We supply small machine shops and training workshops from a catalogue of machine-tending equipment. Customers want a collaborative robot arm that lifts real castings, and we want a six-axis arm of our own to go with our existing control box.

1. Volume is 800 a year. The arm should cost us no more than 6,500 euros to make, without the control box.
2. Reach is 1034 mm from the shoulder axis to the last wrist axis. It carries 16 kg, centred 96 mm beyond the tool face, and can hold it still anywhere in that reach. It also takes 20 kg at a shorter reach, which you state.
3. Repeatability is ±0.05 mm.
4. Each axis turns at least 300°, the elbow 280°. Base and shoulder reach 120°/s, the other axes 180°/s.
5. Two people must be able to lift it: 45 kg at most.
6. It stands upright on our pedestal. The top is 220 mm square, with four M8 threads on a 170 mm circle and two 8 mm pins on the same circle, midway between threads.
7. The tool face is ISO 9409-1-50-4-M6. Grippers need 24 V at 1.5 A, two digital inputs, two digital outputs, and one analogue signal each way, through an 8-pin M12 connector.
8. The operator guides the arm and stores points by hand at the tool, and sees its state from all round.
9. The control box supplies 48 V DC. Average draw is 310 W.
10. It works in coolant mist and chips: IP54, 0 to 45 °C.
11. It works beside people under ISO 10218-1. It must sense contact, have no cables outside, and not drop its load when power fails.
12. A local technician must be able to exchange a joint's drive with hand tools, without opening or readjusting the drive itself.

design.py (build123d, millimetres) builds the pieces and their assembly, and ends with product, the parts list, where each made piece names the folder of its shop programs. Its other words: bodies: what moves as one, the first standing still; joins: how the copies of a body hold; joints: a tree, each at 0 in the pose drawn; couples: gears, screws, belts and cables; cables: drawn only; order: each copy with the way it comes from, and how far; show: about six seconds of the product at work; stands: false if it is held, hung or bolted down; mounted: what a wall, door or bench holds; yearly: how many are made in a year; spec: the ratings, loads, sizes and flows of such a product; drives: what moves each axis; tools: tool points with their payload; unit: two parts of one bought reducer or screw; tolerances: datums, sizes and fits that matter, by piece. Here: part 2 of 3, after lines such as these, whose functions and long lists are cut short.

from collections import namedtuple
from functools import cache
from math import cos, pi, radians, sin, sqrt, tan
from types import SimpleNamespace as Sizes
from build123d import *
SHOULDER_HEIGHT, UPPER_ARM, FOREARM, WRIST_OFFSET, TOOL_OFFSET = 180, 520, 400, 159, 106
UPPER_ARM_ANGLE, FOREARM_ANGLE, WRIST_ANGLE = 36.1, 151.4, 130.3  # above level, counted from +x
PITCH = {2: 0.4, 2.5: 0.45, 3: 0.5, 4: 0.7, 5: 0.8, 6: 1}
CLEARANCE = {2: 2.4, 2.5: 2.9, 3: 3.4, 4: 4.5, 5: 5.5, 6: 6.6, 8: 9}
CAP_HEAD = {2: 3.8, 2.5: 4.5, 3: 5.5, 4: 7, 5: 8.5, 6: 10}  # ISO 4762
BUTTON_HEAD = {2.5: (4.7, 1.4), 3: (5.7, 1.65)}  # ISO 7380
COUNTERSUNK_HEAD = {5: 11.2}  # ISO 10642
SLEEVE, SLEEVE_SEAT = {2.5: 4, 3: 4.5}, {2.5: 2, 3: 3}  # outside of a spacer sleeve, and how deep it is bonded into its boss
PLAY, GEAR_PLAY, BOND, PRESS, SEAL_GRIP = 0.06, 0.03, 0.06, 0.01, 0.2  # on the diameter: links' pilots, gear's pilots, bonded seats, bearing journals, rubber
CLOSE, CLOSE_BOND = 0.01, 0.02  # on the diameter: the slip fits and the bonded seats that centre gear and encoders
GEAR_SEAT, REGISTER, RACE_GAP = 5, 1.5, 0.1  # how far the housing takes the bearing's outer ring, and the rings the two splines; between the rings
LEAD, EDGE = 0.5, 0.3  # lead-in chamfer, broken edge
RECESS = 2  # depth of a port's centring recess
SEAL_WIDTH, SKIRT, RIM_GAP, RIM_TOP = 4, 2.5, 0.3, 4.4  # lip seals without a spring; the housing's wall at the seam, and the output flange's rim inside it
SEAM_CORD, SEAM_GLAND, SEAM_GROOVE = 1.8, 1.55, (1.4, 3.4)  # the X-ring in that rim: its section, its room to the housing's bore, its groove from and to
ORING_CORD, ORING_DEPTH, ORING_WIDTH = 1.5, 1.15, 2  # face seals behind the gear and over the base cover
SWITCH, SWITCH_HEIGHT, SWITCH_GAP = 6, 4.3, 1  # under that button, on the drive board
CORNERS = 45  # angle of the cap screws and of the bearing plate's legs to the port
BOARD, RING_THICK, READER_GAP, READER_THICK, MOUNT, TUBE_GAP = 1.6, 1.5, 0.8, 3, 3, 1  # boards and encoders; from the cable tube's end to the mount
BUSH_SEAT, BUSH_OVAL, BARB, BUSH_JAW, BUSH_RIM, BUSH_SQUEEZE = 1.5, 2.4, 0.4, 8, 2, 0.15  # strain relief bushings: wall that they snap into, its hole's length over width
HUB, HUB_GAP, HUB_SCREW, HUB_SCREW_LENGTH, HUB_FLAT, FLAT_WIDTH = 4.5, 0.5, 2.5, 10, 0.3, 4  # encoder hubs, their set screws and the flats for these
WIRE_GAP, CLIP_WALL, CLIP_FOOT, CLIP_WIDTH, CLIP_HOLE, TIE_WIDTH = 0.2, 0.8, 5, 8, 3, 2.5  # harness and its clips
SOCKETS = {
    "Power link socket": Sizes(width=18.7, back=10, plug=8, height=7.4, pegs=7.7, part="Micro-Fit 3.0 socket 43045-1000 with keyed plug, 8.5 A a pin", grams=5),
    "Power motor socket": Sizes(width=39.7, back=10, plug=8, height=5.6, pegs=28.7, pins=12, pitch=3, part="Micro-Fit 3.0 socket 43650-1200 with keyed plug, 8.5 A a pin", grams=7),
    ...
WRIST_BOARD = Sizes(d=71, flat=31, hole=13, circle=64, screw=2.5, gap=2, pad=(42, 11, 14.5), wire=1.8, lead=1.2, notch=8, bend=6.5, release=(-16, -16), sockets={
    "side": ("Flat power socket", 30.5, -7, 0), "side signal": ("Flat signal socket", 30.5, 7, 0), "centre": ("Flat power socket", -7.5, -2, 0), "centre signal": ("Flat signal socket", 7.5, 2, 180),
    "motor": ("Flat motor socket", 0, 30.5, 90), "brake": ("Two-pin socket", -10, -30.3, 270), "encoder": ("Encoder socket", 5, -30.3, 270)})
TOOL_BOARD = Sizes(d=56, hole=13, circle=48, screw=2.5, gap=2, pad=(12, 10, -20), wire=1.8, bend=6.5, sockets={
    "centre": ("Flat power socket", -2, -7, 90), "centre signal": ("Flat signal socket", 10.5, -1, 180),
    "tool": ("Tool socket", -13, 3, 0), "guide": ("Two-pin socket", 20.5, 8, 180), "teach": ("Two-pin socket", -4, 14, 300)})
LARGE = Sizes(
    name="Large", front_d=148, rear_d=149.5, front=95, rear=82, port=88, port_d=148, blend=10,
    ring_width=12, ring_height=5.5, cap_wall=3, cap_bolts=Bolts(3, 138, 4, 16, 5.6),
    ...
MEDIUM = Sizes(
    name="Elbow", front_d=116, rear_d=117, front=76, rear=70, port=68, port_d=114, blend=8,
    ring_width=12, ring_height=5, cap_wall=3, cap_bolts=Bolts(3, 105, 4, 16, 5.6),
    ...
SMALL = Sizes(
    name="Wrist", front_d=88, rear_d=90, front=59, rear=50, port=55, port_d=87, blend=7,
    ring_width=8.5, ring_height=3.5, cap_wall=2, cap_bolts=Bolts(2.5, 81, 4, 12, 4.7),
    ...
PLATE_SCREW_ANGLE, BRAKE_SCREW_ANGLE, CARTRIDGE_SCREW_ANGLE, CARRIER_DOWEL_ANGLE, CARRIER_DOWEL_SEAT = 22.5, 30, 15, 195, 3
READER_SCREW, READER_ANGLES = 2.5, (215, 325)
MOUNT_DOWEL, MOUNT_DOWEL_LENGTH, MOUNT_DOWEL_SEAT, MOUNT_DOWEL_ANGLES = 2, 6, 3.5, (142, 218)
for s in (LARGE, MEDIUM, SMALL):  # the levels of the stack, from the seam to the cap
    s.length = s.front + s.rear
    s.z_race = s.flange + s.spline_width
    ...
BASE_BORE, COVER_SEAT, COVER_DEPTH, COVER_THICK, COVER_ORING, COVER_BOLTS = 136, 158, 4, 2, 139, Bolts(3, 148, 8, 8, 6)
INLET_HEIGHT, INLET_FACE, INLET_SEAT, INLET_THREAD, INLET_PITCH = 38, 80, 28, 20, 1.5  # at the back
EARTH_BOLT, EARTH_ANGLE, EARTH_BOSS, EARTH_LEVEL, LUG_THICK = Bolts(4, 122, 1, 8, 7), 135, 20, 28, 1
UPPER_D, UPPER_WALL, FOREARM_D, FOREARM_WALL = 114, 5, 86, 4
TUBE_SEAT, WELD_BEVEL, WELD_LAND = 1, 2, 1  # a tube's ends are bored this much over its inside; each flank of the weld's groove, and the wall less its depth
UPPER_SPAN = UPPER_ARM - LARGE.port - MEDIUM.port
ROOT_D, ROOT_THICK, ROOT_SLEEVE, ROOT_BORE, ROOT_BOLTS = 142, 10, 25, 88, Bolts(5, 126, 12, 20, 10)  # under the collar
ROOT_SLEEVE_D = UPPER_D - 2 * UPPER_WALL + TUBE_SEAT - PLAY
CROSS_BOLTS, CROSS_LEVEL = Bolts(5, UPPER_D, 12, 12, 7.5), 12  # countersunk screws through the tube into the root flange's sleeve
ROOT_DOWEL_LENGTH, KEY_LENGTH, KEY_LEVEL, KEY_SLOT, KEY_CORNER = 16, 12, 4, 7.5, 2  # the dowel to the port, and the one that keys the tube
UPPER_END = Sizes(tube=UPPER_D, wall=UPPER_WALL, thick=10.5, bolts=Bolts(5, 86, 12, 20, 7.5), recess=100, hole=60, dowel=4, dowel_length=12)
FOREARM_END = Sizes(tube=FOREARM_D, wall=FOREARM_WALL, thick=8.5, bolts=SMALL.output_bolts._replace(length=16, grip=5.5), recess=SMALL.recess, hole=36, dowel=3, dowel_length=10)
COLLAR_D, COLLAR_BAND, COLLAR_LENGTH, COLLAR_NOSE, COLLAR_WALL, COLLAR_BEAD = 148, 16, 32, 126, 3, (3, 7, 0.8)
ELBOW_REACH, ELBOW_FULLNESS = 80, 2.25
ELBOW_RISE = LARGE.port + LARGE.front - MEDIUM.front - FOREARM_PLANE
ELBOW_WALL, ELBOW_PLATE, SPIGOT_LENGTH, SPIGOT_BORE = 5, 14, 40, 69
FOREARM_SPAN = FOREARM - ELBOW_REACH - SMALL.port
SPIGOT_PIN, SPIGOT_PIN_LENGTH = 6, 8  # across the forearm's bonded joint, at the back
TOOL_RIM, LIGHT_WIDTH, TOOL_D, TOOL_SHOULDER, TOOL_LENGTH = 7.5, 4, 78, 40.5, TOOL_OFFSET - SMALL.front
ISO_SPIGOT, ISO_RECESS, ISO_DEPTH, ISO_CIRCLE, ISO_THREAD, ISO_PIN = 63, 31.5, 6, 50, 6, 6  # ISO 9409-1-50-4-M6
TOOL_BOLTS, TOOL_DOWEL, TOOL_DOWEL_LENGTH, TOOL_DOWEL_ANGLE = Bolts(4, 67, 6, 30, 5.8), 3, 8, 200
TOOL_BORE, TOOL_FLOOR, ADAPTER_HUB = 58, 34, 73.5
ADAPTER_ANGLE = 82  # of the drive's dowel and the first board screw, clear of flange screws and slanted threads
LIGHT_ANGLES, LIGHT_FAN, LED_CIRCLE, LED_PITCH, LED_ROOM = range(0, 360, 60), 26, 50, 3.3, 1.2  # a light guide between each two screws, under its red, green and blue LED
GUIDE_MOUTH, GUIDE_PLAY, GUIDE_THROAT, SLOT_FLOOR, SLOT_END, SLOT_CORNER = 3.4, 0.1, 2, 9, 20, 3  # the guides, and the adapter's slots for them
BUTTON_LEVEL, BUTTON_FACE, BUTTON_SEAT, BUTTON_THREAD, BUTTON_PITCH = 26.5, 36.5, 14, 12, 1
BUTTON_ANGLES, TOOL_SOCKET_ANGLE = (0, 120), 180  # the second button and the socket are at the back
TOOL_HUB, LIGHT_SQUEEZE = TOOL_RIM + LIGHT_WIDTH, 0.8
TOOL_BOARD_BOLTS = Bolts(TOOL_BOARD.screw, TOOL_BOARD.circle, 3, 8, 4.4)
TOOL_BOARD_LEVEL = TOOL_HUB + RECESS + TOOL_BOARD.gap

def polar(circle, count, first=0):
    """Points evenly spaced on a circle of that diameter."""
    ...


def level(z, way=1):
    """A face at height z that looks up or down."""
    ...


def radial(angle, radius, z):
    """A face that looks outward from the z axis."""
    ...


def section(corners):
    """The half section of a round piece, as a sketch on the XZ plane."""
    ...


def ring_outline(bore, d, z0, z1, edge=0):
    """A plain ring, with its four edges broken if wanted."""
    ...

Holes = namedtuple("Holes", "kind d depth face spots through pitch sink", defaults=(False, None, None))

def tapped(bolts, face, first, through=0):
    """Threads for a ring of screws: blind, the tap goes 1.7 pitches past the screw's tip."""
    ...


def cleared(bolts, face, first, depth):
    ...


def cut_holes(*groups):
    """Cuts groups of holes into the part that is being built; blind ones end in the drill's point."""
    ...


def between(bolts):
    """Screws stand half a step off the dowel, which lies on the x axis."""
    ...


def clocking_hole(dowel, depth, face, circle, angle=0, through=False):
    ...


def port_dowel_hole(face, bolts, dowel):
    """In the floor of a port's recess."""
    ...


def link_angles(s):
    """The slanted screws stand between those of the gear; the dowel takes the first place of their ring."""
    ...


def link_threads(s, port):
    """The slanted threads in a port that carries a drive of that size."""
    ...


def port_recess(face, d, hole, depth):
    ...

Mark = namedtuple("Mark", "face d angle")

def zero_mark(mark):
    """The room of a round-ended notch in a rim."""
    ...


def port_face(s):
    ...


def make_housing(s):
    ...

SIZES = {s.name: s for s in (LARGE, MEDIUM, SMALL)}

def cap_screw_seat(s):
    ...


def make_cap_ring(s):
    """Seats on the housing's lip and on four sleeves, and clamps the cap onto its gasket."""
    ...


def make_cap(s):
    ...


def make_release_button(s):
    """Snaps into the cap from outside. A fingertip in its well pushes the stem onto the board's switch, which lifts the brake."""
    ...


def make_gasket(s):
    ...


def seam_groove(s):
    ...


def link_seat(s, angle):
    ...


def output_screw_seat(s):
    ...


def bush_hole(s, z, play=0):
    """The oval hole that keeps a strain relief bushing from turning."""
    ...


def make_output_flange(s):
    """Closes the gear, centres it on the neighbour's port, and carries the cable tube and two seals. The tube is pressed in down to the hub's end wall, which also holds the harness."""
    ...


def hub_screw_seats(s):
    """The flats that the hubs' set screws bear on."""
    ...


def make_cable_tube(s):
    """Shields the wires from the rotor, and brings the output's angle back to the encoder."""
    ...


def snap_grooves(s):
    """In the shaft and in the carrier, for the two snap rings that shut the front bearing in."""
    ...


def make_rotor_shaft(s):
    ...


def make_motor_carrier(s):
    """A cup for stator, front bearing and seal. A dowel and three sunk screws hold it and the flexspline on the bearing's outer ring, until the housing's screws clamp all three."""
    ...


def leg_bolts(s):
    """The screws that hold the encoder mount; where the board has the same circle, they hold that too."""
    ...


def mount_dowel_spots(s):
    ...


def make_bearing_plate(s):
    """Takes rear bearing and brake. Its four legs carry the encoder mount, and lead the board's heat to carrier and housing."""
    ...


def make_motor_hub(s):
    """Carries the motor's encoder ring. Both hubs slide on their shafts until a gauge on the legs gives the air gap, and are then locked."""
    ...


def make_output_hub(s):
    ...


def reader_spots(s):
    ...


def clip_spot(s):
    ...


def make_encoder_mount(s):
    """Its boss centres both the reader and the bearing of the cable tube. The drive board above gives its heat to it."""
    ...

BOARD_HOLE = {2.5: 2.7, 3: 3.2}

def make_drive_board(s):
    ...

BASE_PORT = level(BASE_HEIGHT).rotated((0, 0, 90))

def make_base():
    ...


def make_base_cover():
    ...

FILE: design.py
# ================================================================ upper arm and forearm
def tube_outline(d, wall, length, root_seat, end_seat):
    """A drawn tube with both ends bored to a shoulder, and the far one bevelled for the weld."""
    bore, seat = d - 2 * wall, d - 2 * wall + TUBE_SEAT
    return [(seat, 0, LEAD), (d, 0, EDGE), (d, length, EDGE), (seat + 2 * WELD_BEVEL, length), (seat, length - wall + WELD_LAND), (seat, length - end_seat),
            (bore, length - end_seat), (bore, root_seat), (seat, root_seat)]


def upper_tube_outline():
    return tube_outline(UPPER_D, UPPER_WALL, UPPER_SPAN - ROOT_THICK - EDGE, ROOT_SLEEVE + 1, UPPER_END.thick - EDGE)


def cross_faces(d, z):
    """A face for each screw through the upper arm's root."""
    return [radial(between(CROSS_BOLTS) + 360 * k / CROSS_BOLTS.count, d / 2, z + CROSS_LEVEL) for k in range(CROSS_BOLTS.count)]


def upper_tube_holes():
    return [Holes("drill", CLEARANCE[CROSS_BOLTS.size], UPPER_WALL + 1, face, [(0, 0)], True, sink=COUNTERSUNK_HEAD[CROSS_BOLTS.size]) for face in cross_faces(UPPER_D, 0)]


KEY_FACE, KEY_WIDTH = radial(0, UPPER_D / 2, 0), LARGE.dowel + PLAY


def make_upper_tube():
    """Slid onto the root flange's sleeve once that is screwed to the shoulder; its slot takes the key."""
    with BuildPart() as part:
        revolve(section(upper_tube_outline()), Axis.Z)
        cut_holes(*upper_tube_holes())
        with BuildSketch(KEY_FACE):
            RectangleRounded(2 * KEY_SLOT, KEY_WIDTH, KEY_CORNER)
        extrude(amount=-UPPER_WALL - 1, mode=Mode.SUBTRACT)
    return part.part


def forearm_tube_outline():
    return tube_outline(FOREARM_D, FOREARM_WALL, FOREARM_SPAN - EDGE, SPIGOT_LENGTH + 1, FOREARM_END.thick - EDGE)


def spigot_pin_hole(d, place=Pos()):
    """Reamed through tube and spigot; the pin clocks the forearm and holds it beside the bond."""
    return Holes("ream", SPIGOT_PIN, (d - SPIGOT_BORE) / 2 + 1, Plane(place * radial(0, d / 2, SPIGOT_LENGTH / 2).location), [(0, 0)], True)


def make_forearm_tube():
    with BuildPart() as part:
        revolve(section(forearm_tube_outline()), Axis.Z)
        cut_holes(spigot_pin_hole(FOREARM_D))
    return part.part


def root_flange_outline():
    pilot, (z0, z1, depth) = LARGE.recess - PLAY, COLLAR_BEAD
    groove, top = ROOT_D - 2 * depth - 0.4, ROOT_THICK + ROOT_SLEEVE
    return [(ROOT_BORE, 0.4 - RECESS, LEAD), (pilot, 0.4 - RECESS, LEAD), (pilot, 0), (ROOT_D, 0, EDGE), (ROOT_D, z0 - 0.2), (groove, z0 - 0.2), (groove, z1 + 0.2), (ROOT_D, z1 + 0.2),
            (ROOT_D, ROOT_THICK, 1), (ROOT_SLEEVE_D, ROOT_THICK), (ROOT_SLEEVE_D, top, 1), (ROOT_BORE, top, LEAD)]


def root_flange_holes():
    under, wall = level(0, -1), (ROOT_SLEEVE_D - ROOT_BORE) / 2 + EDGE
    return dict(
        seat=[cleared(ROOT_BOLTS, under, between(ROOT_BOLTS), ROOT_THICK), Holes("ream", LARGE.dowel, ROOT_THICK, under, polar(ROOT_BOLTS.circle, 1), True)],
        sleeve=[*(Holes("tap", CROSS_BOLTS.size, wall, face, [(0, 0)], True) for face in cross_faces(ROOT_SLEEVE_D, ROOT_THICK)),
                Holes("ream", LARGE.dowel, wall, radial(0, ROOT_SLEEVE_D / 2, ROOT_THICK + KEY_LEVEL), [(0, 0)], True)])


def make_root_flange():  # under the collar
    with BuildPart() as part:
        revolve(section(root_flange_outline()), Axis.Z)
        for groups in root_flange_holes().values():
            cut_holes(*groups)
    return part.part


def end_flange_outline(end):
    d, pilot = end.tube - 2 * end.wall + TUBE_SEAT - PLAY, end.recess - PLAY
    return [(end.hole, -RECESS, LEAD), (pilot, -RECESS, LEAD), (pilot, EDGE), (d - 2 * WELD_BEVEL, EDGE), (d, EDGE + end.wall - WELD_LAND), (d, end.thick, EDGE), (end.hole, end.thick, LEAD)]


def end_flange_holes(end):
    under, depth = level(-RECESS, -1), end.thick + RECESS
    return [cleared(end.bolts, under, between(end.bolts), depth), Holes("ream", end.dowel, depth, under, polar(end.bolts.circle, 1), True)]


def make_end_flange(end):
    """Welded into a tube's far end, and screwed to the next housing from inside the tube."""
    with BuildPart() as part:
        revolve(section(end_flange_outline(end)), Axis.Z)
        cut_holes(*end_flange_holes(end))
    return part.part


def collar_outline():
    z0, z1, depth = COLLAR_BEAD
    bead, nose, lip = ROOT_D - 2 * depth, COLLAR_LENGTH - COLLAR_WALL, UPPER_D - 2.5
    return [(ROOT_D, 0), (COLLAR_D, 0, -0.5), (COLLAR_D, COLLAR_BAND, -2), (COLLAR_NOSE, COLLAR_LENGTH, -2), (lip, COLLAR_LENGTH, -0.5), (lip, nose), (COLLAR_NOSE - 3, nose),
            (ROOT_D, COLLAR_BAND + 0.3), (ROOT_D, z1), (bead, z1), (bead, z0 + 1.5), (ROOT_D, z0)]


def make_collar():
    """Hides the screws of root flange and tube; a bead holds it in the flange's groove."""
    with BuildPart() as part:
        revolve(section(collar_outline()), Axis.Z)
    return part.part


@cache
def elbow_body(wall=0):
    """A quarter bend that narrows from the elbow's barrel to the forearm; with a wall, the room inside it."""
    def reach(along, up, a, power):
        return ((abs(cos(a)) / along) ** power + (abs(sin(a)) / up) ** power) ** (-1 / power)

    big, small, steps, rows = MEDIUM.front_d / 2, FOREARM_D / 2, 8, []
    for k in range(steps + 1):
        t = k / steps
        a = t * pi / 2
        near, far = reach(ELBOW_REACH - big, ELBOW_RISE - small, a, 2), reach(ELBOW_REACH + big, ELBOW_RISE + small, a, ELBOW_FULLNESS)
        across = Vector(-cos(a), 0, sin(a))
        centre, deep, wide = Vector(ELBOW_REACH, 0, 0) + across * (near + far) / 2, (far - near) / 2 - wall, big + (small - big) * t * t * (3 - 2 * t) - wall
        rows.append([[centre + across * (side * deep * sin(b * pi / 12)) + Vector(0, wide * cos(b * pi / 12), 0) for b in range(13)] + [across * (side * deep * pi / 12)] for side in (1, -1)])
    arcs = [[Edge.make_spline(half[:13], [half[13], -half[13]], parameters=list(range(13)), scale=False) for half in row] for row in rows]
    skins = [Face.make_gordon_surface([pair[i] for pair in arcs], [Edge.make_spline([row[i][b] for row in rows], parameters=list(range(steps + 1))) for b in range(0, 13, 3)]) for i in (0, 1)]
    return Solid(Shell([*skins, Face(Wire(arcs[0])), Face(Wire(arcs[-1]))]))


ELBOW_FACE, SPIGOT_FACE = level(0, -1), radial(0, ELBOW_REACH, ELBOW_RISE)
ELBOW_MARK = Mark(ELBOW_FACE, MEDIUM.front_d, 0)
SPIGOT_D = FOREARM_D - 2 * FOREARM_WALL + TUBE_SEAT - 2 * BOND


def elbow_room():
    """The cored inside, from the port plate out through the spigot."""
    with BuildPart() as room:
        add(elbow_body(ELBOW_WALL))
        split(bisect_by=level(ELBOW_PLATE), keep=Keep.TOP)
        split(bisect_by=SPIGOT_FACE.offset(-ELBOW_WALL), keep=Keep.BOTTOM)
        with Locations(SPIGOT_FACE.offset(-ELBOW_WALL - 1)):
            Cylinder(SPIGOT_BORE / 2, SPIGOT_LENGTH + ELBOW_WALL + 6, align=(Align.CENTER, Align.CENTER, Align.MIN))
    return room.part


def elbow_holes():
    return dict(port=[port_dowel_hole(ELBOW_FACE, MEDIUM.output_bolts, MEDIUM.dowel)], slanted=link_threads(MEDIUM, ELBOW_FACE))


def make_elbow_piece():
    with BuildPart() as part:
        add(elbow_body())
        add(SPIGOT_FACE * Solid.revolve(section([(0, 0), (SPIGOT_D, 0), (SPIGOT_D, SPIGOT_LENGTH, 1), (0, SPIGOT_LENGTH)]).face(), 360, Axis.Z))
        add(elbow_room(), mode=Mode.SUBTRACT)
        add(port_recess(ELBOW_FACE, MEDIUM.recess, MEDIUM.port_hole, ELBOW_PLATE + 1), mode=Mode.SUBTRACT)
        cut_holes(*elbow_holes()["port"], *elbow_holes()["slanted"], spigot_pin_hole(SPIGOT_D, SPIGOT_FACE.location))
        add(zero_mark(ELBOW_MARK), mode=Mode.SUBTRACT)
    return part.part


# ================================================================ tool end: z = 0 at the last seam, +z toward the tool
def adapter_outline():
    pilot, top = TOOL_BORE - PLAY, TOOL_HUB + RECESS
    return [(SMALL.recess, 0, LEAD), (SMALL.front_d, 0, LEAD), (SMALL.front_d, TOOL_RIM, 1), (ADAPTER_HUB, TOOL_RIM), (ADAPTER_HUB, TOOL_HUB, EDGE), (pilot, TOOL_HUB), (pilot, top, LEAD),
            (SMALL.port_hole, top, LEAD), (SMALL.port_hole, RECESS, LEAD), (SMALL.recess, RECESS)]


ADAPTER_PORT = level(0, -1).rotated((0, 0, ADAPTER_ANGLE))


def adapter_holes():
    hub = level(TOOL_HUB)
    return dict(
        joint=[port_dowel_hole(ADAPTER_PORT, SMALL.output_bolts, SMALL.dowel)], slanted=link_threads(SMALL, ADAPTER_PORT),
        tool=[tapped(TOOL_BOLTS, hub, between(TOOL_BOLTS)), Holes("ream", TOOL_DOWEL, TOOL_DOWEL_LENGTH / 2, hub, polar(TOOL_BOLTS.circle, 1, TOOL_DOWEL_ANGLE)),
              tapped(TOOL_BOARD_BOLTS, hub.offset(RECESS), ADAPTER_ANGLE)])


ADAPTER_MARK = Mark(level(0, -1), SMALL.front_d, 270)


def slot_half_width(x):
    """Of a light guide's slot, at that distance along it."""
    return x * tan(radians(LIGHT_FAN / 2)) + EDGE


def make_flange_adapter():
    with BuildPart() as part:
        revolve(section(adapter_outline()), Axis.Z)
        with BuildSketch(level(SLOT_FLOOR)) as slots:  # for the light guides
            for angle in LIGHT_ANGLES:
                Polygon(*[(x, side * slot_half_width(x)) for x, side in ((SLOT_END, -1), (SMALL.front_d / 2, -1), (SMALL.front_d / 2, 1), (SLOT_END, 1))], rotation=angle, align=None)
            fillet(slots.vertices(), SLOT_CORNER)
        extrude(amount=LIGHT_WIDTH + RECESS, mode=Mode.SUBTRACT)
        for groups in adapter_holes().values():
            cut_holes(*groups)
        add(zero_mark(ADAPTER_MARK), mode=Mode.SUBTRACT)
    return part.part


def light_ring_outline():
    return ring_outline(ADAPTER_HUB, TOOL_D, TOOL_RIM - LIGHT_SQUEEZE / 2, TOOL_HUB + LIGHT_SQUEEZE / 2)


def light_guide_outline():
    """A quarter bend from the face under the LEDs into the ring."""
    inner, outer, low, high, top = LED_CIRCLE - GUIDE_MOUTH, LED_CIRCLE + GUIDE_MOUTH, SLOT_FLOOR + GUIDE_PLAY, TOOL_HUB - GUIDE_PLAY, TOOL_BOARD_LEVEL - LED_ROOM
    return [(inner, top), (inner, low, low - top + EDGE), (ADAPTER_HUB + 1, low), (ADAPTER_HUB + 1, high), (outer, high, -GUIDE_THROAT), (outer, top)]


def make_light_ring():
    """Optical silicone with a frosted outer face, moulded with its six light guides. Drawn at its free length: squeezed between adapter and flange, it seals their slots."""
    with BuildPart() as part:
        revolve(section(light_ring_outline()), Axis.Z)
        guide = revolve(section(light_guide_outline()), Axis.Z, LIGHT_FAN, mode=Mode.PRIVATE)
        add([guide.rotate(Axis.Z, angle - LIGHT_FAN / 2) for angle in LIGHT_ANGLES])
    return part.part


def tool_flange_outline():
    floor = TOOL_LENGTH - ISO_DEPTH
    return [(0, TOOL_FLOOR), (TOOL_BORE, TOOL_FLOOR, -1), (TOOL_BORE, TOOL_HUB, LEAD), (TOOL_D, TOOL_HUB, EDGE), (TOOL_D, TOOL_SHOULDER, 1), (ISO_SPIGOT - 0.02, TOOL_SHOULDER),
            (ISO_SPIGOT - 0.02, TOOL_LENGTH, LEAD), (ISO_RECESS, TOOL_LENGTH, LEAD), (ISO_RECESS, floor), (0, floor)]


TOOL_SCREW_SEAT = TOOL_HUB + TOOL_BOLTS.length - TOOL_BOLTS.grip


def tool_flange_holes():
    face, first = level(TOOL_LENGTH), between(TOOL_BOLTS)
    sides = [radial(angle, BUTTON_FACE, BUTTON_LEVEL) for angle in (*BUTTON_ANGLES, TOOL_SOCKET_ANGLE)]
    return dict(
        face=[Holes("flat", CAP_HEAD[TOOL_BOLTS.size] + 0.5, TOOL_LENGTH - TOOL_SCREW_SEAT, face, polar(TOOL_BOLTS.circle, TOOL_BOLTS.count, first)),
              cleared(TOOL_BOLTS, level(TOOL_SCREW_SEAT), first, TOOL_SCREW_SEAT - TOOL_HUB),
              Holes("tap", ISO_THREAD, 9, face, polar(ISO_CIRCLE, 4, CORNERS)), Holes("ream", ISO_PIN, 7, face, polar(ISO_CIRCLE, 1))],
        back=[clocking_hole(TOOL_DOWEL, TOOL_DOWEL_LENGTH / 2 + 1, level(TOOL_HUB, -1), TOOL_BOLTS.circle, -TOOL_DOWEL_ANGLE)],
        sides=[holes for side in sides for holes in (Holes("flat", BUTTON_SEAT, 3, side.offset(3), [(0, 0)]), Holes("tap", BUTTON_THREAD, 9, side, [(0, 0)], True, BUTTON_PITCH))])


def make_tool_flange():
    """Its face is ISO 9409-1-50-4-M6."""
    with BuildPart() as part:
        revolve(section(tool_flange_outline()), Axis.Z)
        for groups in tool_flange_holes().values():
            cut_holes(*groups)
    return part.part


def make_tool_board():
    with BuildPart() as part:
        Cylinder(TOOL_BOARD.d / 2, BOARD, align=(Align.CENTER, Align.CENTER, Align.MIN))
        Hole(TOOL_BOARD.hole / 2)
        with PolarLocations(TOOL_BOARD.circle / 2, TOOL_BOARD_BOLTS.count, ADAPTER_ANGLE):
            Hole(BOARD_HOLE[TOOL_BOARD.screw] / 2)
    return part.part


# ================================================================ bought pieces
def bought_round(corners, *holes):
    with BuildPart() as part:
        revolve(section(corners), Axis.Z)
        cut_holes(*holes)
    return part.part


def flatted_bore(s, z0, z1):
    """The room of a bore with two flats."""
    with BuildPart() as bore:
        with BuildSketch(level(z0)):
            Circle(s.drive_d / 2)
            Rectangle(s.drive_d + 2, s.flats, mode=Mode.INTERSECT)
        extrude(amount=z1 - z0)
    return bore.part


def race(s, gap):
    """The V of a crossed roller bearing, from the seam's side on. It lies low, clear of the outer ring's blind threads."""
    middle, half = s.z_race + s.roller + 0.5, s.roller / sqrt(2)
    return [(s.race_d + gap, middle - half), (s.race_d + gap + 2 * half, middle), (s.race_d + gap, middle + half)]


def outer_race_threads(s):
    return [tapped(s.housing_bolts, level(s.z_brim), 0), tapped(s.cartridge_bolts, level(s.z_brim), CARTRIDGE_SCREW_ANGLE)]

def make_outer_race(s):
    bore = s.race_d + RACE_GAP
    return bought_round([(bore, s.z_race), (s.gear_d, s.z_race, LEAD), (s.gear_d, s.z_brim, LEAD), (bore, s.z_brim), *race(s, RACE_GAP)[::-1]],
                        *outer_race_threads(s), clocking_hole(s.dowel, CARRIER_DOWEL_SEAT + 0.7, level(s.z_brim), s.housing_bolts.circle, CARRIER_DOWEL_ANGLE))


def inner_race_threads(s):
    return tapped(s.output_bolts, level(s.z_race, -1), between(s.output_bolts))


def make_inner_race(s):
    top, bore = s.z_race + s.inner_width, s.cup_d + 1.5
    return bought_round([(bore, s.z_race + REGISTER), (s.register_d, s.z_race + REGISTER), (s.register_d, s.z_race), (s.race_d, s.z_race), *race(s, 0), (s.race_d, top), (bore, top)],
                        inner_race_threads(s))


def make_circular_spline(s):
    bolts, top, bore, pilot, end = s.output_bolts, level(s.z_race), s.cup_d + 0.2, s.register_d - CLOSE, s.z_race + REGISTER - EDGE
    return bought_round([(bore, s.flange, LEAD), (s.spline_d, s.flange, LEAD), (s.spline_d, s.z_race, LEAD), (pilot, s.z_race), (pilot, end, EDGE), (bore, end, LEAD)],
                        cleared(bolts, top, between(bolts), s.spline_width), clocking_hole(s.dowel, s.spline_width, top, bolts.circle, through=True))


def make_flexspline(s):
    """A ground register under its brim centres it in the bearing's outer ring; its rim is clear of the housing."""
    bore, top, rim, pilot, end = s.cup_d - 2, level(s.z_carrier), s.gear_d - 0.2, s.race_d + RACE_GAP - CLOSE, s.z_brim - REGISTER
    return bought_round([(bore, s.flange + 1), (s.cup_d, s.flange + 1), (s.cup_d, s.z_brim), (s.brim_bore, s.z_brim), (s.brim_bore, end), (pilot, end, EDGE), (pilot, s.z_brim),
                         (rim, s.z_brim), (rim, s.z_carrier, LEAD), (s.brim_bore, s.z_carrier), (s.brim_bore, s.z_brim + 0.5), (bore, s.z_brim + 0.5)],
                        cleared(s.housing_bolts, top, 0, s.brim), cleared(s.cartridge_bolts, top, CARTRIDGE_SCREW_ANGLE, s.brim),
                        clocking_hole(s.dowel, s.brim, top, s.housing_bolts.circle, CARRIER_DOWEL_ANGLE, True))


def make_wave_generator(s):
    """The cam with its flexible bearing. It is oval, and enters the flexspline only at the toothed end; drawn round."""
    d, z0, z1 = s.cup_d - 2.1, s.flange + 1, s.z_race
    with BuildPart() as part:
        revolve(section([(0, z0), (0.8 * d, z0), (0.8 * d, z0 + 1), (0.94 * d, z0 + 1), (0.94 * d, z0), (d, z0, EDGE), (d, z1, EDGE), (0.94 * d, z1), (0.94 * d, z1 - 1), (0.8 * d, z1 - 1), (0.8 * d, z1), (0, z1)]), Axis.Z)
        add(flatted_bore(s, z0, z1), mode=Mode.SUBTRACT)
    return part.part


def make_stator(s):
    z0, z1, outer, inner = s.z_stack, s.z_stack + s.stack, s.stator_d - 3, s.stator_bore + 2
    return bought_round([(s.stator_bore, z0), (inner, z0), (inner, z0 - s.end_turns, -2), (outer, z0 - s.end_turns, -2), (outer, z0), (s.stator_d, z0),
                         (s.stator_d, z1), (outer, z1), (outer, s.z_windings, -0.5), (inner, s.z_windings, -2), (inner, z1), (s.stator_bore, z1)])


def make_rotor(s):
    return bought_round(ring_outline(s.rotor_bore, s.stator_bore - 1, s.z_stack, s.z_stack + s.stack, LEAD))


def make_inner_ring(bearing):
    _, bore, d, width = bearing
    return bought_round([(bore, 0, EDGE), (bore + (d - bore) / 3, 0), (bore + (d - bore) / 3, width), (bore, width, EDGE)])


def make_outer_ring(bearing):
    """With its balls and shields."""
    _, bore, d, width = bearing
    land, shield = d - (d - bore) / 3, bore + (d - bore) / 3 + 0.1
    return bought_round([(land, 0), (d, 0, EDGE), (d, width, EDGE), (land, width), (land, width - 0.4), (shield, width - 0.4), (shield, 0.4), (land, 0.4)])


def make_shaft_seal(shaft, d):
    lip = shaft - 0.3
    return bought_round([(shaft + 1.5, 0), (d + SEAL_GRIP, 0, EDGE), (d + SEAL_GRIP, SEAL_WIDTH, EDGE), (d - 2, SEAL_WIDTH), (d - 2, 1.2), (shaft + 2.4, 1.2), (shaft + 1.6, 3.2), (lip, 2.8), (lip, 2.2)])


def make_seam_seal(s):
    """An X-ring on the floor of its groove, drawn at its free section."""
    groove = seam_groove(s)
    middle, z, half = groove.floor + SEAM_CORD, (groove.z0 + groove.z1) / 2, SEAM_CORD / 2
    lobe = [(1, -0.75), (1, -0.45), (0.7, 0), (1, 0.45), (1, 0.75)]
    outline = [*lobe, *((-b, a) for a, b in lobe), *((-a, -b) for a, b in lobe), *((b, -a) for a, b in lobe)]
    return bought_round([(middle + 2 * half * a, z + half * b) for a, b in outline])


def make_snap_ring(s, seat):
    """Seeger SW on the shaft, SB in the carrier: plain rings without lugs."""
    floor, wall = snap_grooves(s)[seat].floor, 2 * s.snap.wall * (1 if seat == "shaft" else -1)
    with BuildPart() as part:
        revolve(section(ring_outline(*sorted((floor, floor + wall)), s.z_snap, s.z_snap + s.snap.thick)), Axis.Z)
        Box(s.snap.wall, s.gear_d, 2 * s.length, align=(Align.CENTER, Align.MIN, Align.CENTER), mode=Mode.SUBTRACT)
    return part.part


def make_wave_spring(s):
    """Drawn at its working height."""
    _, bore, d, _ = s.bearing
    return bought_round(ring_outline(d - (d - bore) / 3, d - 0.3, 0, s.spring))


def make_oring(bore, cord):
    with BuildPart() as part:
        Torus((bore + cord) / 2, cord / 2)
    return part.part


def brake_screw_seat(s):
    return s.z_brake + s.brake_bolts.length - s.brake_bolts.grip


def brake_disc_sizes(s):
    """Diameter, underside and top of the friction disc."""
    return s.brake_bolts.circle - CAP_HEAD[s.brake_bolts.size] - 1.5, s.z_brake + 1.5, s.z_brake + 0.35 * s.brake_width


def make_brake(s):
    """Pressure plate, armature, springs and coil."""
    (d, z0, z1), bolts, bore, top = brake_disc_sizes(s), s.brake_bolts, s.drive_d + 3, s.z_brake + s.brake_width
    return bought_round([(bore, s.z_brake), (s.brake_d, s.z_brake, EDGE), (s.brake_d, top, LEAD), (bore, top), (bore, z1 + 0.1), (d + 1, z1 + 0.1), (d + 1, z0 - 0.1), (bore, z0 - 0.1)],
                        cleared(bolts, level(top), BRAKE_SCREW_ANGLE, s.brake_width),
                        Holes("flat", CAP_HEAD[bolts.size] + 0.5, top - brake_screw_seat(s), level(top), polar(bolts.circle, bolts.count, BRAKE_SCREW_ANGLE)))


def make_brake_disc(s):
    d, z0, z1 = brake_disc_sizes(s)
    with BuildPart() as part:
        revolve(section(ring_outline(0, d, z0, z1)), Axis.Z)
        add(flatted_bore(s, z0, z1), mode=Mode.SUBTRACT)
    return part.part


def make_encoder_ring(sizes):
    return bought_round(ring_outline(*sizes, 0, RING_THICK))


def reader_threads(s):
    return Holes("tap", READER_SCREW, READER_THICK, level(READER_THICK), reader_spots(s), True)


def make_encoder_reader(s):
    """Half a ring, with a sensor over each track."""
    with BuildPart() as part:
        revolve(section(ring_outline(s.reader_bore, s.reader_d, 0, READER_THICK)), Axis.Z)
        split(bisect_by=Plane.XZ, keep=Keep.TOP)
        cut_holes(reader_threads(s))
    return part.part


def make_spacer(board):
    return bought_round(ring_outline(BOARD_HOLE[board.screw], 2 * board.screw, 0, board.gap))


def bush_flange(board):
    return board.hole + 2 * BUSH_RIM


def make_cap_sleeve(s):
    return bought_round(ring_outline(BOARD_HOLE[s.cap_bolts.size], SLEEVE[s.cap_bolts.size], s.z_sleeve, s.length))


def bundle(board):
    """The width of the harness."""
    return round(4 * (board.wire + WIRE_GAP), 1)


def harness_wires(wire):
    """The four cables of a section, side by side: diameter, colour, and place in their row."""
    kinds = ((wire, "red"), (wire, "black"), (WRIST_BOARD.wire, "grey"), (WRIST_BOARD.wire, "green"))
    return [(d, colour, (wire + WIRE_GAP) * (k - 1.5)) for k, (d, colour) in enumerate(kinds)]


def make_cable_bush(s):
    """A split strain relief bushing, at each end of the length that twists. Its oval hole forces the halves onto the wires, whose grooves are BUSH_SQUEEZE too small. Drawn shut."""
    barb, tip, head = s.bush_width + 2 * BARB, -BUSH_SEAT - BUSH_JAW, s.board.gap - WIRE_GAP
    with BuildPart() as part:
        Cylinder(bush_flange(s.board) / 2, head, align=(Align.CENTER, Align.CENTER, Align.MIN))
        extrude(bush_hole(s, 0, PLAY), -BUSH_SEAT)
        revolve(section([(0, tip), (s.bush_width - WIRE_GAP, tip), (barb, -BUSH_SEAT - 1), (barb, -BUSH_SEAT), (0, -BUSH_SEAT)]), Axis.Z)
        with BuildSketch(level(head)):
            SlotOverall(4 * (s.wire + WIRE_GAP) + 2, s.wire + 2.4, rotation=90)
        extrude(amount=-head - BUSH_SEAT + 1, mode=Mode.SUBTRACT)
        for d, _, y in harness_wires(s.wire):
            with Locations((0, y)):
                Hole(d * (1 - BUSH_SQUEEZE) / 2)
    return part.part


def make_harness_clip(s):
    """Its arrowhead snaps into the mount from above, and its tie goes round the wires to the side port."""
    edge, wire = s.mount_flat, s.board.wire + WIRE_GAP
    start = link_end(s.board, "side", 1, 0)
    lane, span = start.X + s.board.bend, bundle(s.board) + 2 * start.Y
    with BuildPart() as part:
        with BuildSketch(Plane.XZ.offset(-EDGE)):
            with Locations((edge, 0)):
                Rectangle(2 * CLIP_WALL, MOUNT + CLIP_WALL, align=Align.MIN)
            with Locations((edge, MOUNT)):
                Rectangle(CLIP_FOOT, CLIP_WALL, align=(Align.MAX, Align.MIN))
        extrude(amount=-CLIP_WIDTH)
        with Locations(clip_spot(s)):
            Cylinder((CLIP_HOLE - PLAY) / 2, MOUNT, align=(Align.CENTER, Align.CENTER, Align.MIN))
            Cone(CLIP_HOLE / 4, CLIP_HOLE / 2 + BARB, 2, align=(Align.CENTER, Align.CENTER, Align.MAX))
            Box(2 * CLIP_HOLE, 1, 2 * MOUNT, mode=Mode.SUBTRACT)
        with BuildSketch():
            with Locations((edge, 0)):
                Rectangle(lane + wire / 2 + CLIP_WALL - edge, span + 2 * CLIP_WALL, align=(Align.MIN, Align.CENTER))
            with Locations((lane, 0)):
                SlotOverall(span, wire, rotation=90, mode=Mode.SUBTRACT)
        extrude(amount=-TIE_WIDTH)
    return part.part


def make_thermal_pad(board):
    with BuildPart() as part:
        Box(*board.pad[:2], board.gap, align=(Align.CENTER, Align.CENTER, Align.MIN))
    return part.part


def make_socket(name):
    """A board socket with its plug; the mouth is at the origin and faces +x."""
    k = SOCKETS[name]
    with BuildPart() as part:
        Box(k.back, k.width, k.height, align=(Align.MAX, Align.CENTER, Align.MIN))
        with Locations((0, 0, k.height / 2)):
            Box(k.plug, k.width - 2, k.height - 0.6, align=(Align.MIN, Align.CENTER, Align.CENTER))
    return part.part


def make_release_switch():
    with BuildPart() as part:
        Box(SWITCH, SWITCH, SWITCH_HEIGHT - 0.8, align=(Align.CENTER, Align.CENTER, Align.MIN))
        Cylinder(1.75, SWITCH_HEIGHT, align=(Align.CENTER, Align.CENTER, Align.MIN))
    return part.part


def make_screw(size, length, button=False):
    """ISO 4762 cap screw or ISO 7380 button head."""
    d, height = BUTTON_HEAD[size] if button else (CAP_HEAD[size], size)
    head = [(d, 0), (d, 0.15 * height), (0.91 * d, 0.4 * height), (0.5 * d, height)] if button else [(d, 0), (d, height, size / 10)]
    with BuildPart() as part:
        revolve(section([(0, -length), (size, -length, 0.12 * size), (size, 0), *head, (0, height)]), Axis.Z)
        with BuildSketch(level(height)):
            RegularPolygon(size * (0.32 if button else 0.41), 6, major_radius=False)
        extrude(amount=-0.55 * height, mode=Mode.SUBTRACT)
    return part.part


def make_countersunk_screw(size, length):
    """ISO 10642."""
    head = COUNTERSUNK_HEAD[size]
    with BuildPart() as part:
        revolve(section([(0, -length), (size, -length, size / 10), (size, (size - head) / 2), (head, 0), (0, 0)]), Axis.Z)
        with BuildSketch():
            RegularPolygon(0.3 * size, 6, major_radius=False)
        extrude(amount=-0.38 * size, mode=Mode.SUBTRACT)
    return part.part


def make_set_screw(size, length):
    """ISO 4026."""
    with BuildPart() as part:
        revolve(section([(0, -length), (size, -length, 0.12 * size), (size, 0), (0, 0)]), Axis.Z)
        with BuildSketch():
            RegularPolygon(0.26 * size, 6, major_radius=False)
        extrude(amount=-0.8 * size, mode=Mode.SUBTRACT)
    return part.part


def make_dowel(d, length):
    return bought_round([(0, 0), (d, 0, d / 10), (d, length, d / 10), (0, length)])


INLET_BACK, PANEL_BACK = 16, 12  # how far the panel parts reach behind their seats


def make_base_socket():
    return bought_round([(0, -INLET_BACK), (INLET_THREAD - 3, -INLET_BACK), (INLET_THREAD - 3, -10), (INLET_THREAD, -10), (INLET_THREAD, 0), (INLET_SEAT - 2, 0), (INLET_SEAT - 2, 4, LEAD),
                         (23, 4), (23, 20, 1), (19, 20), (19, 8), (0, 8)])


def make_tool_socket():
    return bought_round([(0, -PANEL_BACK), (9, -PANEL_BACK), (9, -7), (BUTTON_THREAD, -7), (BUTTON_THREAD, 0), (BUTTON_SEAT - 0.5, 0), (BUTTON_SEAT - 0.5, 3.5, EDGE), (12, 3.5), (12, 12, LEAD), (9.5, 12), (9.5, 5), (0, 5)])


def make_button():
    return bought_round([(0, -PANEL_BACK), (9, -PANEL_BACK), (9, -7), (BUTTON_THREAD, -7), (BUTTON_THREAD, 0), (BUTTON_SEAT - 0.5, 0), (BUTTON_SEAT - 0.5, 1.8, LEAD), (9.5, 1.8), (9.5, 1), (8.5, 1), (8.5, 1.8, EDGE), (0, 1.8)])


LUG_REACH = 14


def make_earth_lug():
    with BuildPart() as part:
        Cylinder(4, LUG_THICK, align=(Align.CENTER, Align.CENTER, Align.MIN))
        Box(LUG_REACH, 3.5, LUG_THICK, align=(Align.MIN, Align.CENTER, Align.MIN))
        with Locations((LUG_REACH, 0, 0)):
            Box(7, 3.5, 3.5, align=(Align.MAX, Align.CENTER, Align.MIN))
        Hole(CLEARANCE[EARTH_BOLT.size] / 2)
    return part.part


# ================================================================ where the joints stand
def heading(angle):
    return Vector(cos(radians(angle)), 0, sin(radians(angle)))


BACK, UP = Vector(0, 1, 0), Vector(0, 0, 1)
UPPER_WAY, FOREARM_WAY, WRIST_WAY, TOOL_WAY = heading(UPPER_ARM_ANGLE), heading(FOREARM_ANGLE), heading(WRIST_ANGLE), heading(WRIST_ANGLE + 90)
SHOULDER = Vector(0, -LARGE.port - LARGE.front, SHOULDER_HEIGHT)
ELBOW = SHOULDER + UPPER_WAY * UPPER_ARM
WRIST_1 = ELBOW + BACK * (MEDIUM.front + ELBOW_RISE) + FOREARM_WAY * FOREARM
WRIST_2 = WRIST_1 - BACK * (SMALL.front + SMALL.port)
WRIST_3 = WRIST_2 + WRIST_WAY * (SMALL.front + SMALL.port)


def frame(centre, s, to_cap, to_port):
    return Plane(centre - to_cap * s.front, to_port, to_cap).location


HOUSINGS = [frame(UP * SHOULDER_HEIGHT, LARGE, UP, -BACK), frame(SHOULDER, LARGE, -BACK, UPPER_WAY), frame(ELBOW, MEDIUM, -BACK, -UPPER_WAY),
            frame(WRIST_1, SMALL, BACK, -FOREARM_WAY), frame(WRIST_2, SMALL, -WRIST_WAY, BACK), frame(WRIST_3, SMALL, -TOOL_WAY, -WRIST_WAY)]
JOINT_SIZES = [LARGE, LARGE, MEDIUM, SMALL, SMALL, SMALL]
PORTS = [place * port_face(s).location for place, s in zip(HOUSINGS, JOINT_SIZES)]
ELBOW_PLACE = Plane(ELBOW + BACK * MEDIUM.front, FOREARM_WAY, BACK).location
TOOL_PLACE = Plane(WRIST_3 + TOOL_WAY * SMALL.front, -BACK, TOOL_WAY).location
FOREARM_PLACE = ELBOW_PLACE * SPIGOT_FACE.location
INLET_PLACE = radial(90, INLET_FACE, INLET_HEIGHT).location
EARTH_PLACE = level(EARTH_LEVEL, -1).location * Rot(0, 0, -EARTH_ANGLE) * Pos(EARTH_BOLT.circle / 2, 0) * Rot(0, 0, 150)
OUTPUTS = [BASE_PORT.location, PORTS[0], ELBOW_PLACE * ELBOW_FACE.location, PORTS[4], PORTS[5], TOOL_PLACE * ADAPTER_PORT.location]

LINKS = ["base", "shoulder", "upper arm", "forearm", "wrist 1", "wrist 2", "tool"]
JOINTS = []
for k, (s, place, output) in enumerate(zip(JOINT_SIZES, HOUSINGS, OUTPUTS)):
    near, far = LINKS[k:k + 2]
    own, other = (far, near) if k < 2 else (near, far)  # the first two housings ride on their own output
    JOINTS.append(Sizes(name=f"J{k + 1}", s=s, near=near, far=far, axis=Plane(place).z_dir, sense=1 if k < 2 else -1,
                        place=dict(housing=place, rotor=place, tube=place, output=output), body=dict(housing=own, rotor=f"J{k + 1} rotor", tube=other, output=other)))

# ================================================================ what a joint is built from
Item = namedtuple("Item", "side make places entry")  # side: housing, rotor, output, or tube: it turns with the output, but is pressed into it at any angle


def made(folder, material, finish):
    return dict(folder=folder, material=material, finish=finish)


def unit(name, grams, finish="steel", material="bearing steel 100Cr6", **more):
    return dict(bought=name, grams=grams, finish=finish, material=material, **more)


def thread(male, d, start, end, pitch=None):
    return {"male": male, "d": d, "pitch": pitch or PITCH[d], "from": tuple(start), "to": tuple(end)}


def threads(*groups):
    return [thread(False, holes.d, holes.face.from_local_coords((x, y, 0)), holes.face.from_local_coords((x, y, -holes.depth)), holes.pitch) for holes in groups for x, y in holes.spots]


def ring_of(bolts, z, first):
    return [Pos(x, y, z) for x, y in polar(bolts.circle, bolts.count, first)]


def screw_entry(size, length, button=False):
    return dict(bought=f"{'ISO7380' if button else 'ISO4762'} M{size}x{length}", finish="blackened steel")


def dowel_entry(d, length):
    return dict(bought=f"ISO2338 {d}x{length}")


def socket_place(board, use, z):
    _, x, y, angle = board.sockets[use]
    return Pos(x, y, z + BOARD) * Rot(0, 0, angle)


def plug_end(board, use, z):
    """Where the wires leave a plug."""
    kind = SOCKETS[board.sockets[use][0]]
    return (socket_place(board, use, z) * Pos(kind.plug, 0, kind.height / 2)).position


def link_end(board, use, pair, z):
    """The middle of a harness whose power pair (0) or signal pair (1) leaves its plug."""
    if f"{use} signal" not in board.sockets:
        return plug_end(board, use, z)
    return plug_end(board, f"{use} signal" if pair else use, z) + Vector(0, (1 - 2 * pair) * bundle(board) / 4)


WHITE, BAR = "#f3f3f1 paint", "aluminium 6061-T6"
CAST = "aluminium A356"


@cache
def joint_items(name):
    s = SIZES[name]
    board, grams, here = s.board, s.grams, [Pos()]

    def own(side, piece, function, material, finish, z=0):
        return Item(side, lambda: function(s), [Pos(0, 0, z)], made(f"{name} {piece}".lower().replace(" ", "_"), material, finish))

    def screws(side, size, length, places, button=False):
        return Item(side, lambda: make_screw(size, length, button), places, screw_entry(size, length, button))

    def ring_of_screws(side, bolts, z, first, button=False):
        return screws(side, bolts.size, bolts.length, ring_of(bolts, z, first), button)

    def bearing(sizes, mass, levels, inner, outer):
        label, places = "deep groove ball bearing {}-2Z C3, {} x {} x {}".format(*sizes), [Pos(0, 0, z) for z in levels]
        return Item(inner, lambda: make_inner_ring(sizes), places, unit(label, 0.4 * mass)), Item(outer, lambda: make_outer_ring(sizes), places, unit(label, 0.6 * mass))

    def seal(side, shaft, d, place):
        return Item(side, lambda: make_shaft_seal(shaft, d), [place], unit(f"shaft seal G {shaft:g} x {d:g} x {SEAL_WIDTH}", round(d / 15), "black rubber", "rubber NBR"))

    def snap_ring(side, seat, series, size):
        return Item(side, lambda: make_snap_ring(s, seat), here, unit(f"snap ring (circlip) {series} {size}", round(size * s.snap.thick * s.snap.wall / 40, 1), "blackened steel", "spring steel", flexible=True))

    def bush(side, place):
        label = f"split strain relief bushing, snap-in clip for an oval hole {s.tube_bore} x {s.bush_width:g} in {BUSH_SEAT} mm, four cores to {s.wire} mm"
        return Item(side, lambda: make_cable_bush(s), [place], unit(label, round(s.tube_bore ** 2 / 110, 1), "black plastic", "PA6"))

    def set_screw(side, seat):
        return Item(side, lambda: make_set_screw(HUB_SCREW, HUB_SCREW_LENGTH), [hub_screw_seats(s)[seat].offset(HUB_SCREW_LENGTH).location],
                    dict(bought=f"ISO4026 M{HUB_SCREW}x{HUB_SCREW_LENGTH}", finish="blackened steel"))

    def oring(side, bore, cord, z):
        return Item(side, lambda: make_oring(bore, cord), [Pos(0, 0, z)], dict(bought=f"ORING {bore:g}x{cord}", material="rubber NBR"))

    def encoder(side, sizes, bits):
        return Item(side, lambda: make_encoder_ring(sizes), [Pos(0, 0, s.z_rings)], unit("absolute magnetic encoder ring {} x {}, {} bit".format(*sizes, bits), round(sizes[1] / 6), "dark grey plastic", "stainless steel 430"))

    gear = f"strain wave reducer, hat type component set, size {s.gear}, ratio {s.ratio}"
    roller = f"crossed roller bearing {s.cup_d + 1.5:g} x {s.gear_d} x {s.race_width}, sealed, ground as a set with the reducer"
    motor = f"frameless servo motor {s.stator_d} x {s.stack}, 48 V {s.watts} W"
    brake = f"spring-applied disc brake {s.brake_nm} N m, 48 V coil"
    board_bolts = leg_bolts(s)._replace(circle=board.circle)
    items = {
        "housing": own("housing", "housing", make_housing, CAST, WHITE),
        "output flange": own("output", "output flange", make_output_flange, "steel C45", "steel"),
        "cable tube": own("tube", "cable tube", make_cable_tube, BAR, "aluminium"),
        "output dowel": Item("output", lambda: make_dowel(s.dowel, s.output_dowel), [Pos(s.output_bolts.circle / 2, 0, -RECESS - s.dowel - 1)], dowel_entry(s.dowel, s.output_dowel)),
        "nose seal": seal("output", s.end_d, s.nose_seal, Pos(0, 0, s.flange - SEAL_WIDTH)),
        "seam seal": Item("output", lambda: make_seam_seal(s), here, unit(f"X-ring {seam_groove(s).floor:.0f} x {SEAM_CORD}, PTFE coated", round(s.seam_bore / 110, 1), "black rubber", "rubber NBR")),
        "link screw, thread lock": screws("output", s.link_bolts.size, s.link_bolts.length, [link_seat(s, angle).location for angle in link_angles(s)]),
        "output cable bush": bush("output", level(-s.hub, -1).location),
        "circular spline": Item("output", lambda: make_circular_spline(s), here, unit(gear, grams["spline"], material="ductile iron")),
        "cross roller inner ring": Item("output", lambda: make_inner_race(s), here, unit(roller, grams["inner"], threads=threads(inner_race_threads(s)))),
        "cross roller outer ring": Item("housing", lambda: make_outer_race(s), here, unit(roller, grams["outer"], threads=threads(*outer_race_threads(s)))),
        "output screw, thread lock": screws("output", s.output_bolts.size, s.output_bolts.length,
                                            [level(output_screw_seat(s), -1).location * place for place in ring_of(s.output_bolts, 0, between(s.output_bolts))]),
        "flexspline": Item("housing", lambda: make_flexspline(s), here, unit(gear, grams["flexspline"], material="alloy steel 42CrMo4")),
        "wave generator": Item("rotor", lambda: make_wave_generator(s), here, unit(gear, grams["generator"])),
        "motor carrier": own("housing", "motor carrier", make_motor_carrier, BAR, "aluminium"),
        "carrier dowel": Item("housing", lambda: make_dowel(s.dowel, s.carrier_dowel), [Pos(*polar(s.housing_bolts.circle, 1, CARRIER_DOWEL_ANGLE)[0], s.z_brim - CARRIER_DOWEL_SEAT)], dowel_entry(s.dowel, s.carrier_dowel)),
        "cartridge screw, thread lock": ring_of_screws("housing", s.cartridge_bolts, s.z_cartridge_heads, CARTRIDGE_SCREW_ANGLE),
        "gear O-ring": oring("housing", s.oring_d, ORING_CORD, s.z_carrier + ORING_DEPTH / 2),
        "shaft seal": seal("housing", s.bearing[1], s.shaft_seal, level(s.z_seal + SEAL_WIDTH, -1).location),
        "carrier snap ring": snap_ring("housing", "carrier", "SB", s.bearing[2]),
        "shaft snap ring": snap_ring("rotor", "shaft", "SW", s.bearing[1]),
        "stator": Item("housing", lambda: make_stator(s), here, unit(motor + ", stator", grams["stator"], "copper", "electrical steel M270-35A")),
        "rotor shaft": own("rotor", "rotor shaft", make_rotor_shaft, "alloy steel 42CrMo4", "steel"),
        "rotor": Item("rotor", lambda: make_rotor(s), here, unit(motor + ", magnet rotor", grams["rotor"], "blackened steel", "steel C45")),
        "wave spring": Item("housing", lambda: make_wave_spring(s), [Pos(0, 0, s.z_rear_bearing + s.bearing[3])],
                            unit(f"wave spring for a {s.bearing[2]} mm bearing, free height {2 * s.spring:g}", round(s.bearing[2] * s.spring / 40, 1), material="spring steel", flexible=True)),
        "bearing plate": own("housing", "bearing plate", make_bearing_plate, BAR, "aluminium"),
        "plate screw, thread lock": ring_of_screws("housing", s.plate_bolts, s.z_brake + 1, PLATE_SCREW_ANGLE),
        "brake": Item("housing", lambda: make_brake(s), here, unit(brake, grams["brake"], "zinc steel", "steel C45")),
        "brake disc": Item("rotor", lambda: make_brake_disc(s), here, unit(brake, grams["disc"], "dark grey plastic", "steel C45")),
        "brake screw, thread lock": ring_of_screws("housing", s.brake_bolts, brake_screw_seat(s), BRAKE_SCREW_ANGLE),
        "housing screw, thread lock": ring_of_screws("housing", s.housing_bolts, s.z_heads, 0),
        "motor encoder hub": own("rotor", "motor hub", make_motor_hub, BAR, "aluminium"),
        "output encoder hub": own("tube", "output hub", make_output_hub, BAR, "aluminium"),
        "motor hub screw, thread lock": set_screw("rotor", "motor"),
        "output hub screw, thread lock": set_screw("tube", "output"),
        "motor encoder ring": encoder("rotor", s.motor_ring, 17),
        "output encoder ring": encoder("output", s.output_ring, 19),
        "mount dowel": Item("housing", lambda: make_dowel(MOUNT_DOWEL, MOUNT_DOWEL_LENGTH), [Pos(x, y, s.z_mount - MOUNT_DOWEL_SEAT) for x, y in mount_dowel_spots(s)], dowel_entry(MOUNT_DOWEL, MOUNT_DOWEL_LENGTH)),
        "encoder mount": own("housing", "encoder mount", make_encoder_mount, BAR, "aluminium", s.z_mount),
        "encoder reader": Item("housing", lambda: make_encoder_reader(s), [Pos(0, 0, s.z_reader)],
                               unit(f"two-track magnetic encoder reader {s.reader_d}, 3.3 V, SPI", 8, "#1d6b3a plastic", "FR4", threads=threads(reader_threads(s)))),
        "reader screw, thread lock": screws("housing", READER_SCREW, MOUNT + READER_THICK, [Pos(x, y, s.z_mount + MOUNT) for x, y in reader_spots(s)], True),
        "thermal pad": Item("housing", lambda: make_thermal_pad(board), [Pos(0, board.pad[2], s.z_mount + MOUNT)], pad_entry(board)),
        "cable bush": bush("housing", Pos(0, 0, s.z_mount + MOUNT)),
        "harness clip": Item("housing", lambda: make_harness_clip(s), [Pos(0, 0, s.z_mount)], unit(f"push-in clip with cable tie {TIE_WIDTH}, for a {CLIP_HOLE} mm hole in {MOUNT} mm sheet", 0.6, "black plastic", "PA6")),
        "board spacer": Item("housing", lambda: make_spacer(board), ring_of(board_bolts, s.z_mount + MOUNT, CORNERS), unit(f"spacer for M{board.screw}, {board.gap} long", round(board.screw ** 2 * board.gap / 55, 1), "brass", "brass C360")),
        "drive board": own("housing", "drive board", make_drive_board, "FR4", "#1d6b3a plastic", s.z_board),
        "board screw, thread lock": ring_of_screws("housing", board_bolts, s.z_board + BOARD, CORNERS, True),
        "cap gasket": own("housing", "cap gasket", make_gasket, "rubber EPDM", "black rubber", s.z_rebate),
        "cap": own("housing", "cap", make_cap, "PC-ABS", "#e6e6e6 plastic", s.length),
        "release button": Item("housing", lambda: make_release_button(s), [Pos(*board.release, s.length)], made(f"{name} release button".lower().replace(" ", "_"), "rubber NBR", "black rubber")),
        "release switch": Item("housing", make_release_switch, [Pos(*board.release, s.z_board + BOARD)],
                               unit(f"tactile switch {SWITCH} x {SWITCH} x {SWITCH_HEIGHT}, 50 mA", 0.3, "black plastic", "PA6")),
        "cap sleeve": Item("housing", lambda: make_cap_sleeve(s), ring_of(s.cap_bolts, 0, CORNERS),
                           unit(f"spacer sleeve {BOARD_HOLE[s.cap_bolts.size]} x {SLEEVE[s.cap_bolts.size]} x {s.length - s.z_sleeve}", 0.4, "brass", "brass C360")),
        "cap ring": own("housing", "cap ring", make_cap_ring, BAR, "#ff4f2e paint", s.length),
        "cap screw, nylon patch": ring_of_screws("housing", s.cap_bolts, s.length + cap_screw_seat(s), CORNERS, True),
    }
    items["rotor bearing inner ring"], items["rotor bearing outer ring"] = bearing(s.bearing, grams["bearing"], (s.z_front_bearing, s.z_rear_bearing), "rotor", "housing")
    items["tube bearing inner ring"], items["tube bearing outer ring"] = bearing(s.tube_bearing, grams["tube_bearing"], (s.z_tube_bearing,), "output", "housing")
    if board.circle != s.leg_circle:
        items["mount screw, thread lock"] = ring_of_screws("housing", leg_bolts(s), s.z_mount + MOUNT, CORNERS, True)
    for use, (kind, *_) in board.sockets.items():
        items[f"{use} socket"] = Item("housing", lambda kind=kind: make_socket(kind), [socket_place(board, use, s.z_board)], socket_entry(kind))
    return items


def pad_entry(board):
    length, width, _ = board.pad
    return unit(f"thermal pad {length} x {width} x {board.gap}, self-adhesive, 5 W/mK", round(length * width * board.gap * 0.003, 1), "#8fa6c4 plastic", "silicone")


def socket_entry(kind):
    return unit(SOCKETS[kind].part, SOCKETS[kind].grams, "#efe9d8 plastic", "PA6-GF30 V0")


def fitted(s, piece):
    """Every copy of a piece, in all joints of that size."""
    item = joint_items(s.name)[piece]
    shape = item.make()
    return [joint.place[item.side] * place * shape for joint in JOINTS if joint.s is s for place in item.places]


def copies(joint, *pieces):
    """The names of one joint's copies of these pieces."""
    names, before = [], sum(other.s is joint.s for other in JOINTS[:JOINTS.index(joint)])
    for piece in pieces:
        count = len(joint_items(joint.s.name)[piece].places)
        names += [f"{joint.s.name} {piece}-{before * count + k + 1}" for k in range(count)]
    return names


def one(joint, piece, k=0):
    return copies(joint, piece)[k]


def numbered(piece, count):
    return [f"{piece}-{k + 1}" for k in range(count)]


def many(base, places, shape):
    return [base * place * shape for place in places]


def end_screws(end):
    return ring_of(end.bolts, end.thick, between(end.bolts))


def end_dowel(end):
    return Pos(end.bolts.circle / 2, 0, -RECESS - end.dowel - 1)


ROOT_DOWEL = Pos(ROOT_BOLTS.circle / 2, 0, -LARGE.dowel - 1)
ROOT_KEY = radial(0, UPPER_D / 2 - LEAD - KEY_LENGTH, ROOT_THICK + KEY_LEVEL).location
CROSS_SCREWS = [face.location for face in cross_faces(UPPER_D, ROOT_THICK)]
SPIGOT_PIN_PLACE = spigot_pin_hole(FOREARM_D, FOREARM_PLACE).face.offset(-SPIGOT_PIN_LENGTH - 0.1).location
TOOL_SOCKET_NAMES = {"centre": "Tool link socket", "centre signal": "Tool signal socket", "tool": "Tool port socket", "guide": "Guide button socket", "teach": "Teach button socket"}

def tool_socket(use):
    return TOOL_PLACE * socket_place(TOOL_BOARD, use, TOOL_BOARD_LEVEL) * make_socket(TOOL_BOARD.sockets[use][0])


def tool_side(angle):
    return TOOL_PLACE * radial(angle, BUTTON_FACE, BUTTON_LEVEL).location


if __name__ == "__main__":
    assembly = Compound(children=[
        Pos() * make_base(),  # Base-1
        Pos(0, 0, COVER_DEPTH - COVER_THICK) * make_base_cover(),  # Base cover-1
        *many(level(COVER_DEPTH - COVER_THICK, -1).location, ring_of(COVER_BOLTS, 0, 22.5), make_screw(COVER_BOLTS.size, COVER_BOLTS.length, True)),  # Base cover screw, thread lock
        Pos(0, 0, COVER_DEPTH + ORING_DEPTH / 2) * make_oring(COVER_ORING, ORING_CORD),  # Base O-ring-1
        INLET_PLACE * make_base_socket(),  # Base socket-1
        EARTH_PLACE * make_earth_lug(),  # Earth lug-1
        EARTH_PLACE * Pos(0, 0, LUG_THICK) * make_screw(EARTH_BOLT.size, EARTH_BOLT.length),  # Earth screw-1
        PORTS[1] * make_root_flange(),  # Root flange-1
        PORTS[1] * ROOT_DOWEL * make_dowel(LARGE.dowel, ROOT_DOWEL_LENGTH),  # Root dowel-1
        PORTS[1] * ROOT_KEY * make_dowel(LARGE.dowel, KEY_LENGTH),  # Root key-1
        *many(PORTS[1], ring_of(ROOT_BOLTS, ROOT_THICK, between(ROOT_BOLTS)), make_screw(ROOT_BOLTS.size, ROOT_BOLTS.length)),  # Root screw, thread lock
        PORTS[1] * make_collar(),  # Collar-1
        PORTS[1] * Pos(0, 0, ROOT_THICK) * make_upper_tube(),  # Upper arm tube-1
        *many(PORTS[1], CROSS_SCREWS, make_countersunk_screw(CROSS_BOLTS.size, CROSS_BOLTS.length)),  # Root cross screw, thread lock
        PORTS[2] * make_end_flange(UPPER_END),  # Upper arm end flange-1
        PORTS[2] * end_dowel(UPPER_END) * make_dowel(UPPER_END.dowel, UPPER_END.dowel_length),  # Upper arm dowel-1
        *many(PORTS[2], end_screws(UPPER_END), make_screw(UPPER_END.bolts.size, UPPER_END.bolts.length)),  # Upper arm screw, thread lock
        ELBOW_PLACE * make_elbow_piece(),  # Elbow piece-1
        FOREARM_PLACE * make_forearm_tube(),  # Forearm tube-1
        SPIGOT_PIN_PLACE * make_dowel(SPIGOT_PIN, SPIGOT_PIN_LENGTH),  # Forearm pin-1
        PORTS[3] * make_end_flange(FOREARM_END),  # Forearm end flange-1
        PORTS[3] * end_dowel(FOREARM_END) * make_dowel(FOREARM_END.dowel, FOREARM_END.dowel_length),  # Forearm dowel-1
        *many(PORTS[3], end_screws(FOREARM_END), make_screw(FOREARM_END.bolts.size, FOREARM_END.bolts.length)),  # Forearm screw, thread lock
        TOOL_PLACE * make_flange_adapter(),  # Flange adapter-1
        TOOL_PLACE * make_light_ring(),  # Light ring-1
        TOOL_PLACE * make_tool_flange(),  # Tool flange-1
        TOOL_PLACE * Pos(*polar(TOOL_BOLTS.circle, 1, TOOL_DOWEL_ANGLE)[0], TOOL_HUB - TOOL_DOWEL_LENGTH / 2) * make_dowel(TOOL_DOWEL, TOOL_DOWEL_LENGTH),  # Tool dowel-1
        *many(TOOL_PLACE, ring_of(TOOL_BOLTS, TOOL_SCREW_SEAT, between(TOOL_BOLTS)), make_screw(TOOL_BOLTS.size, TOOL_BOLTS.length)),  # Tool flange screw, thread lock
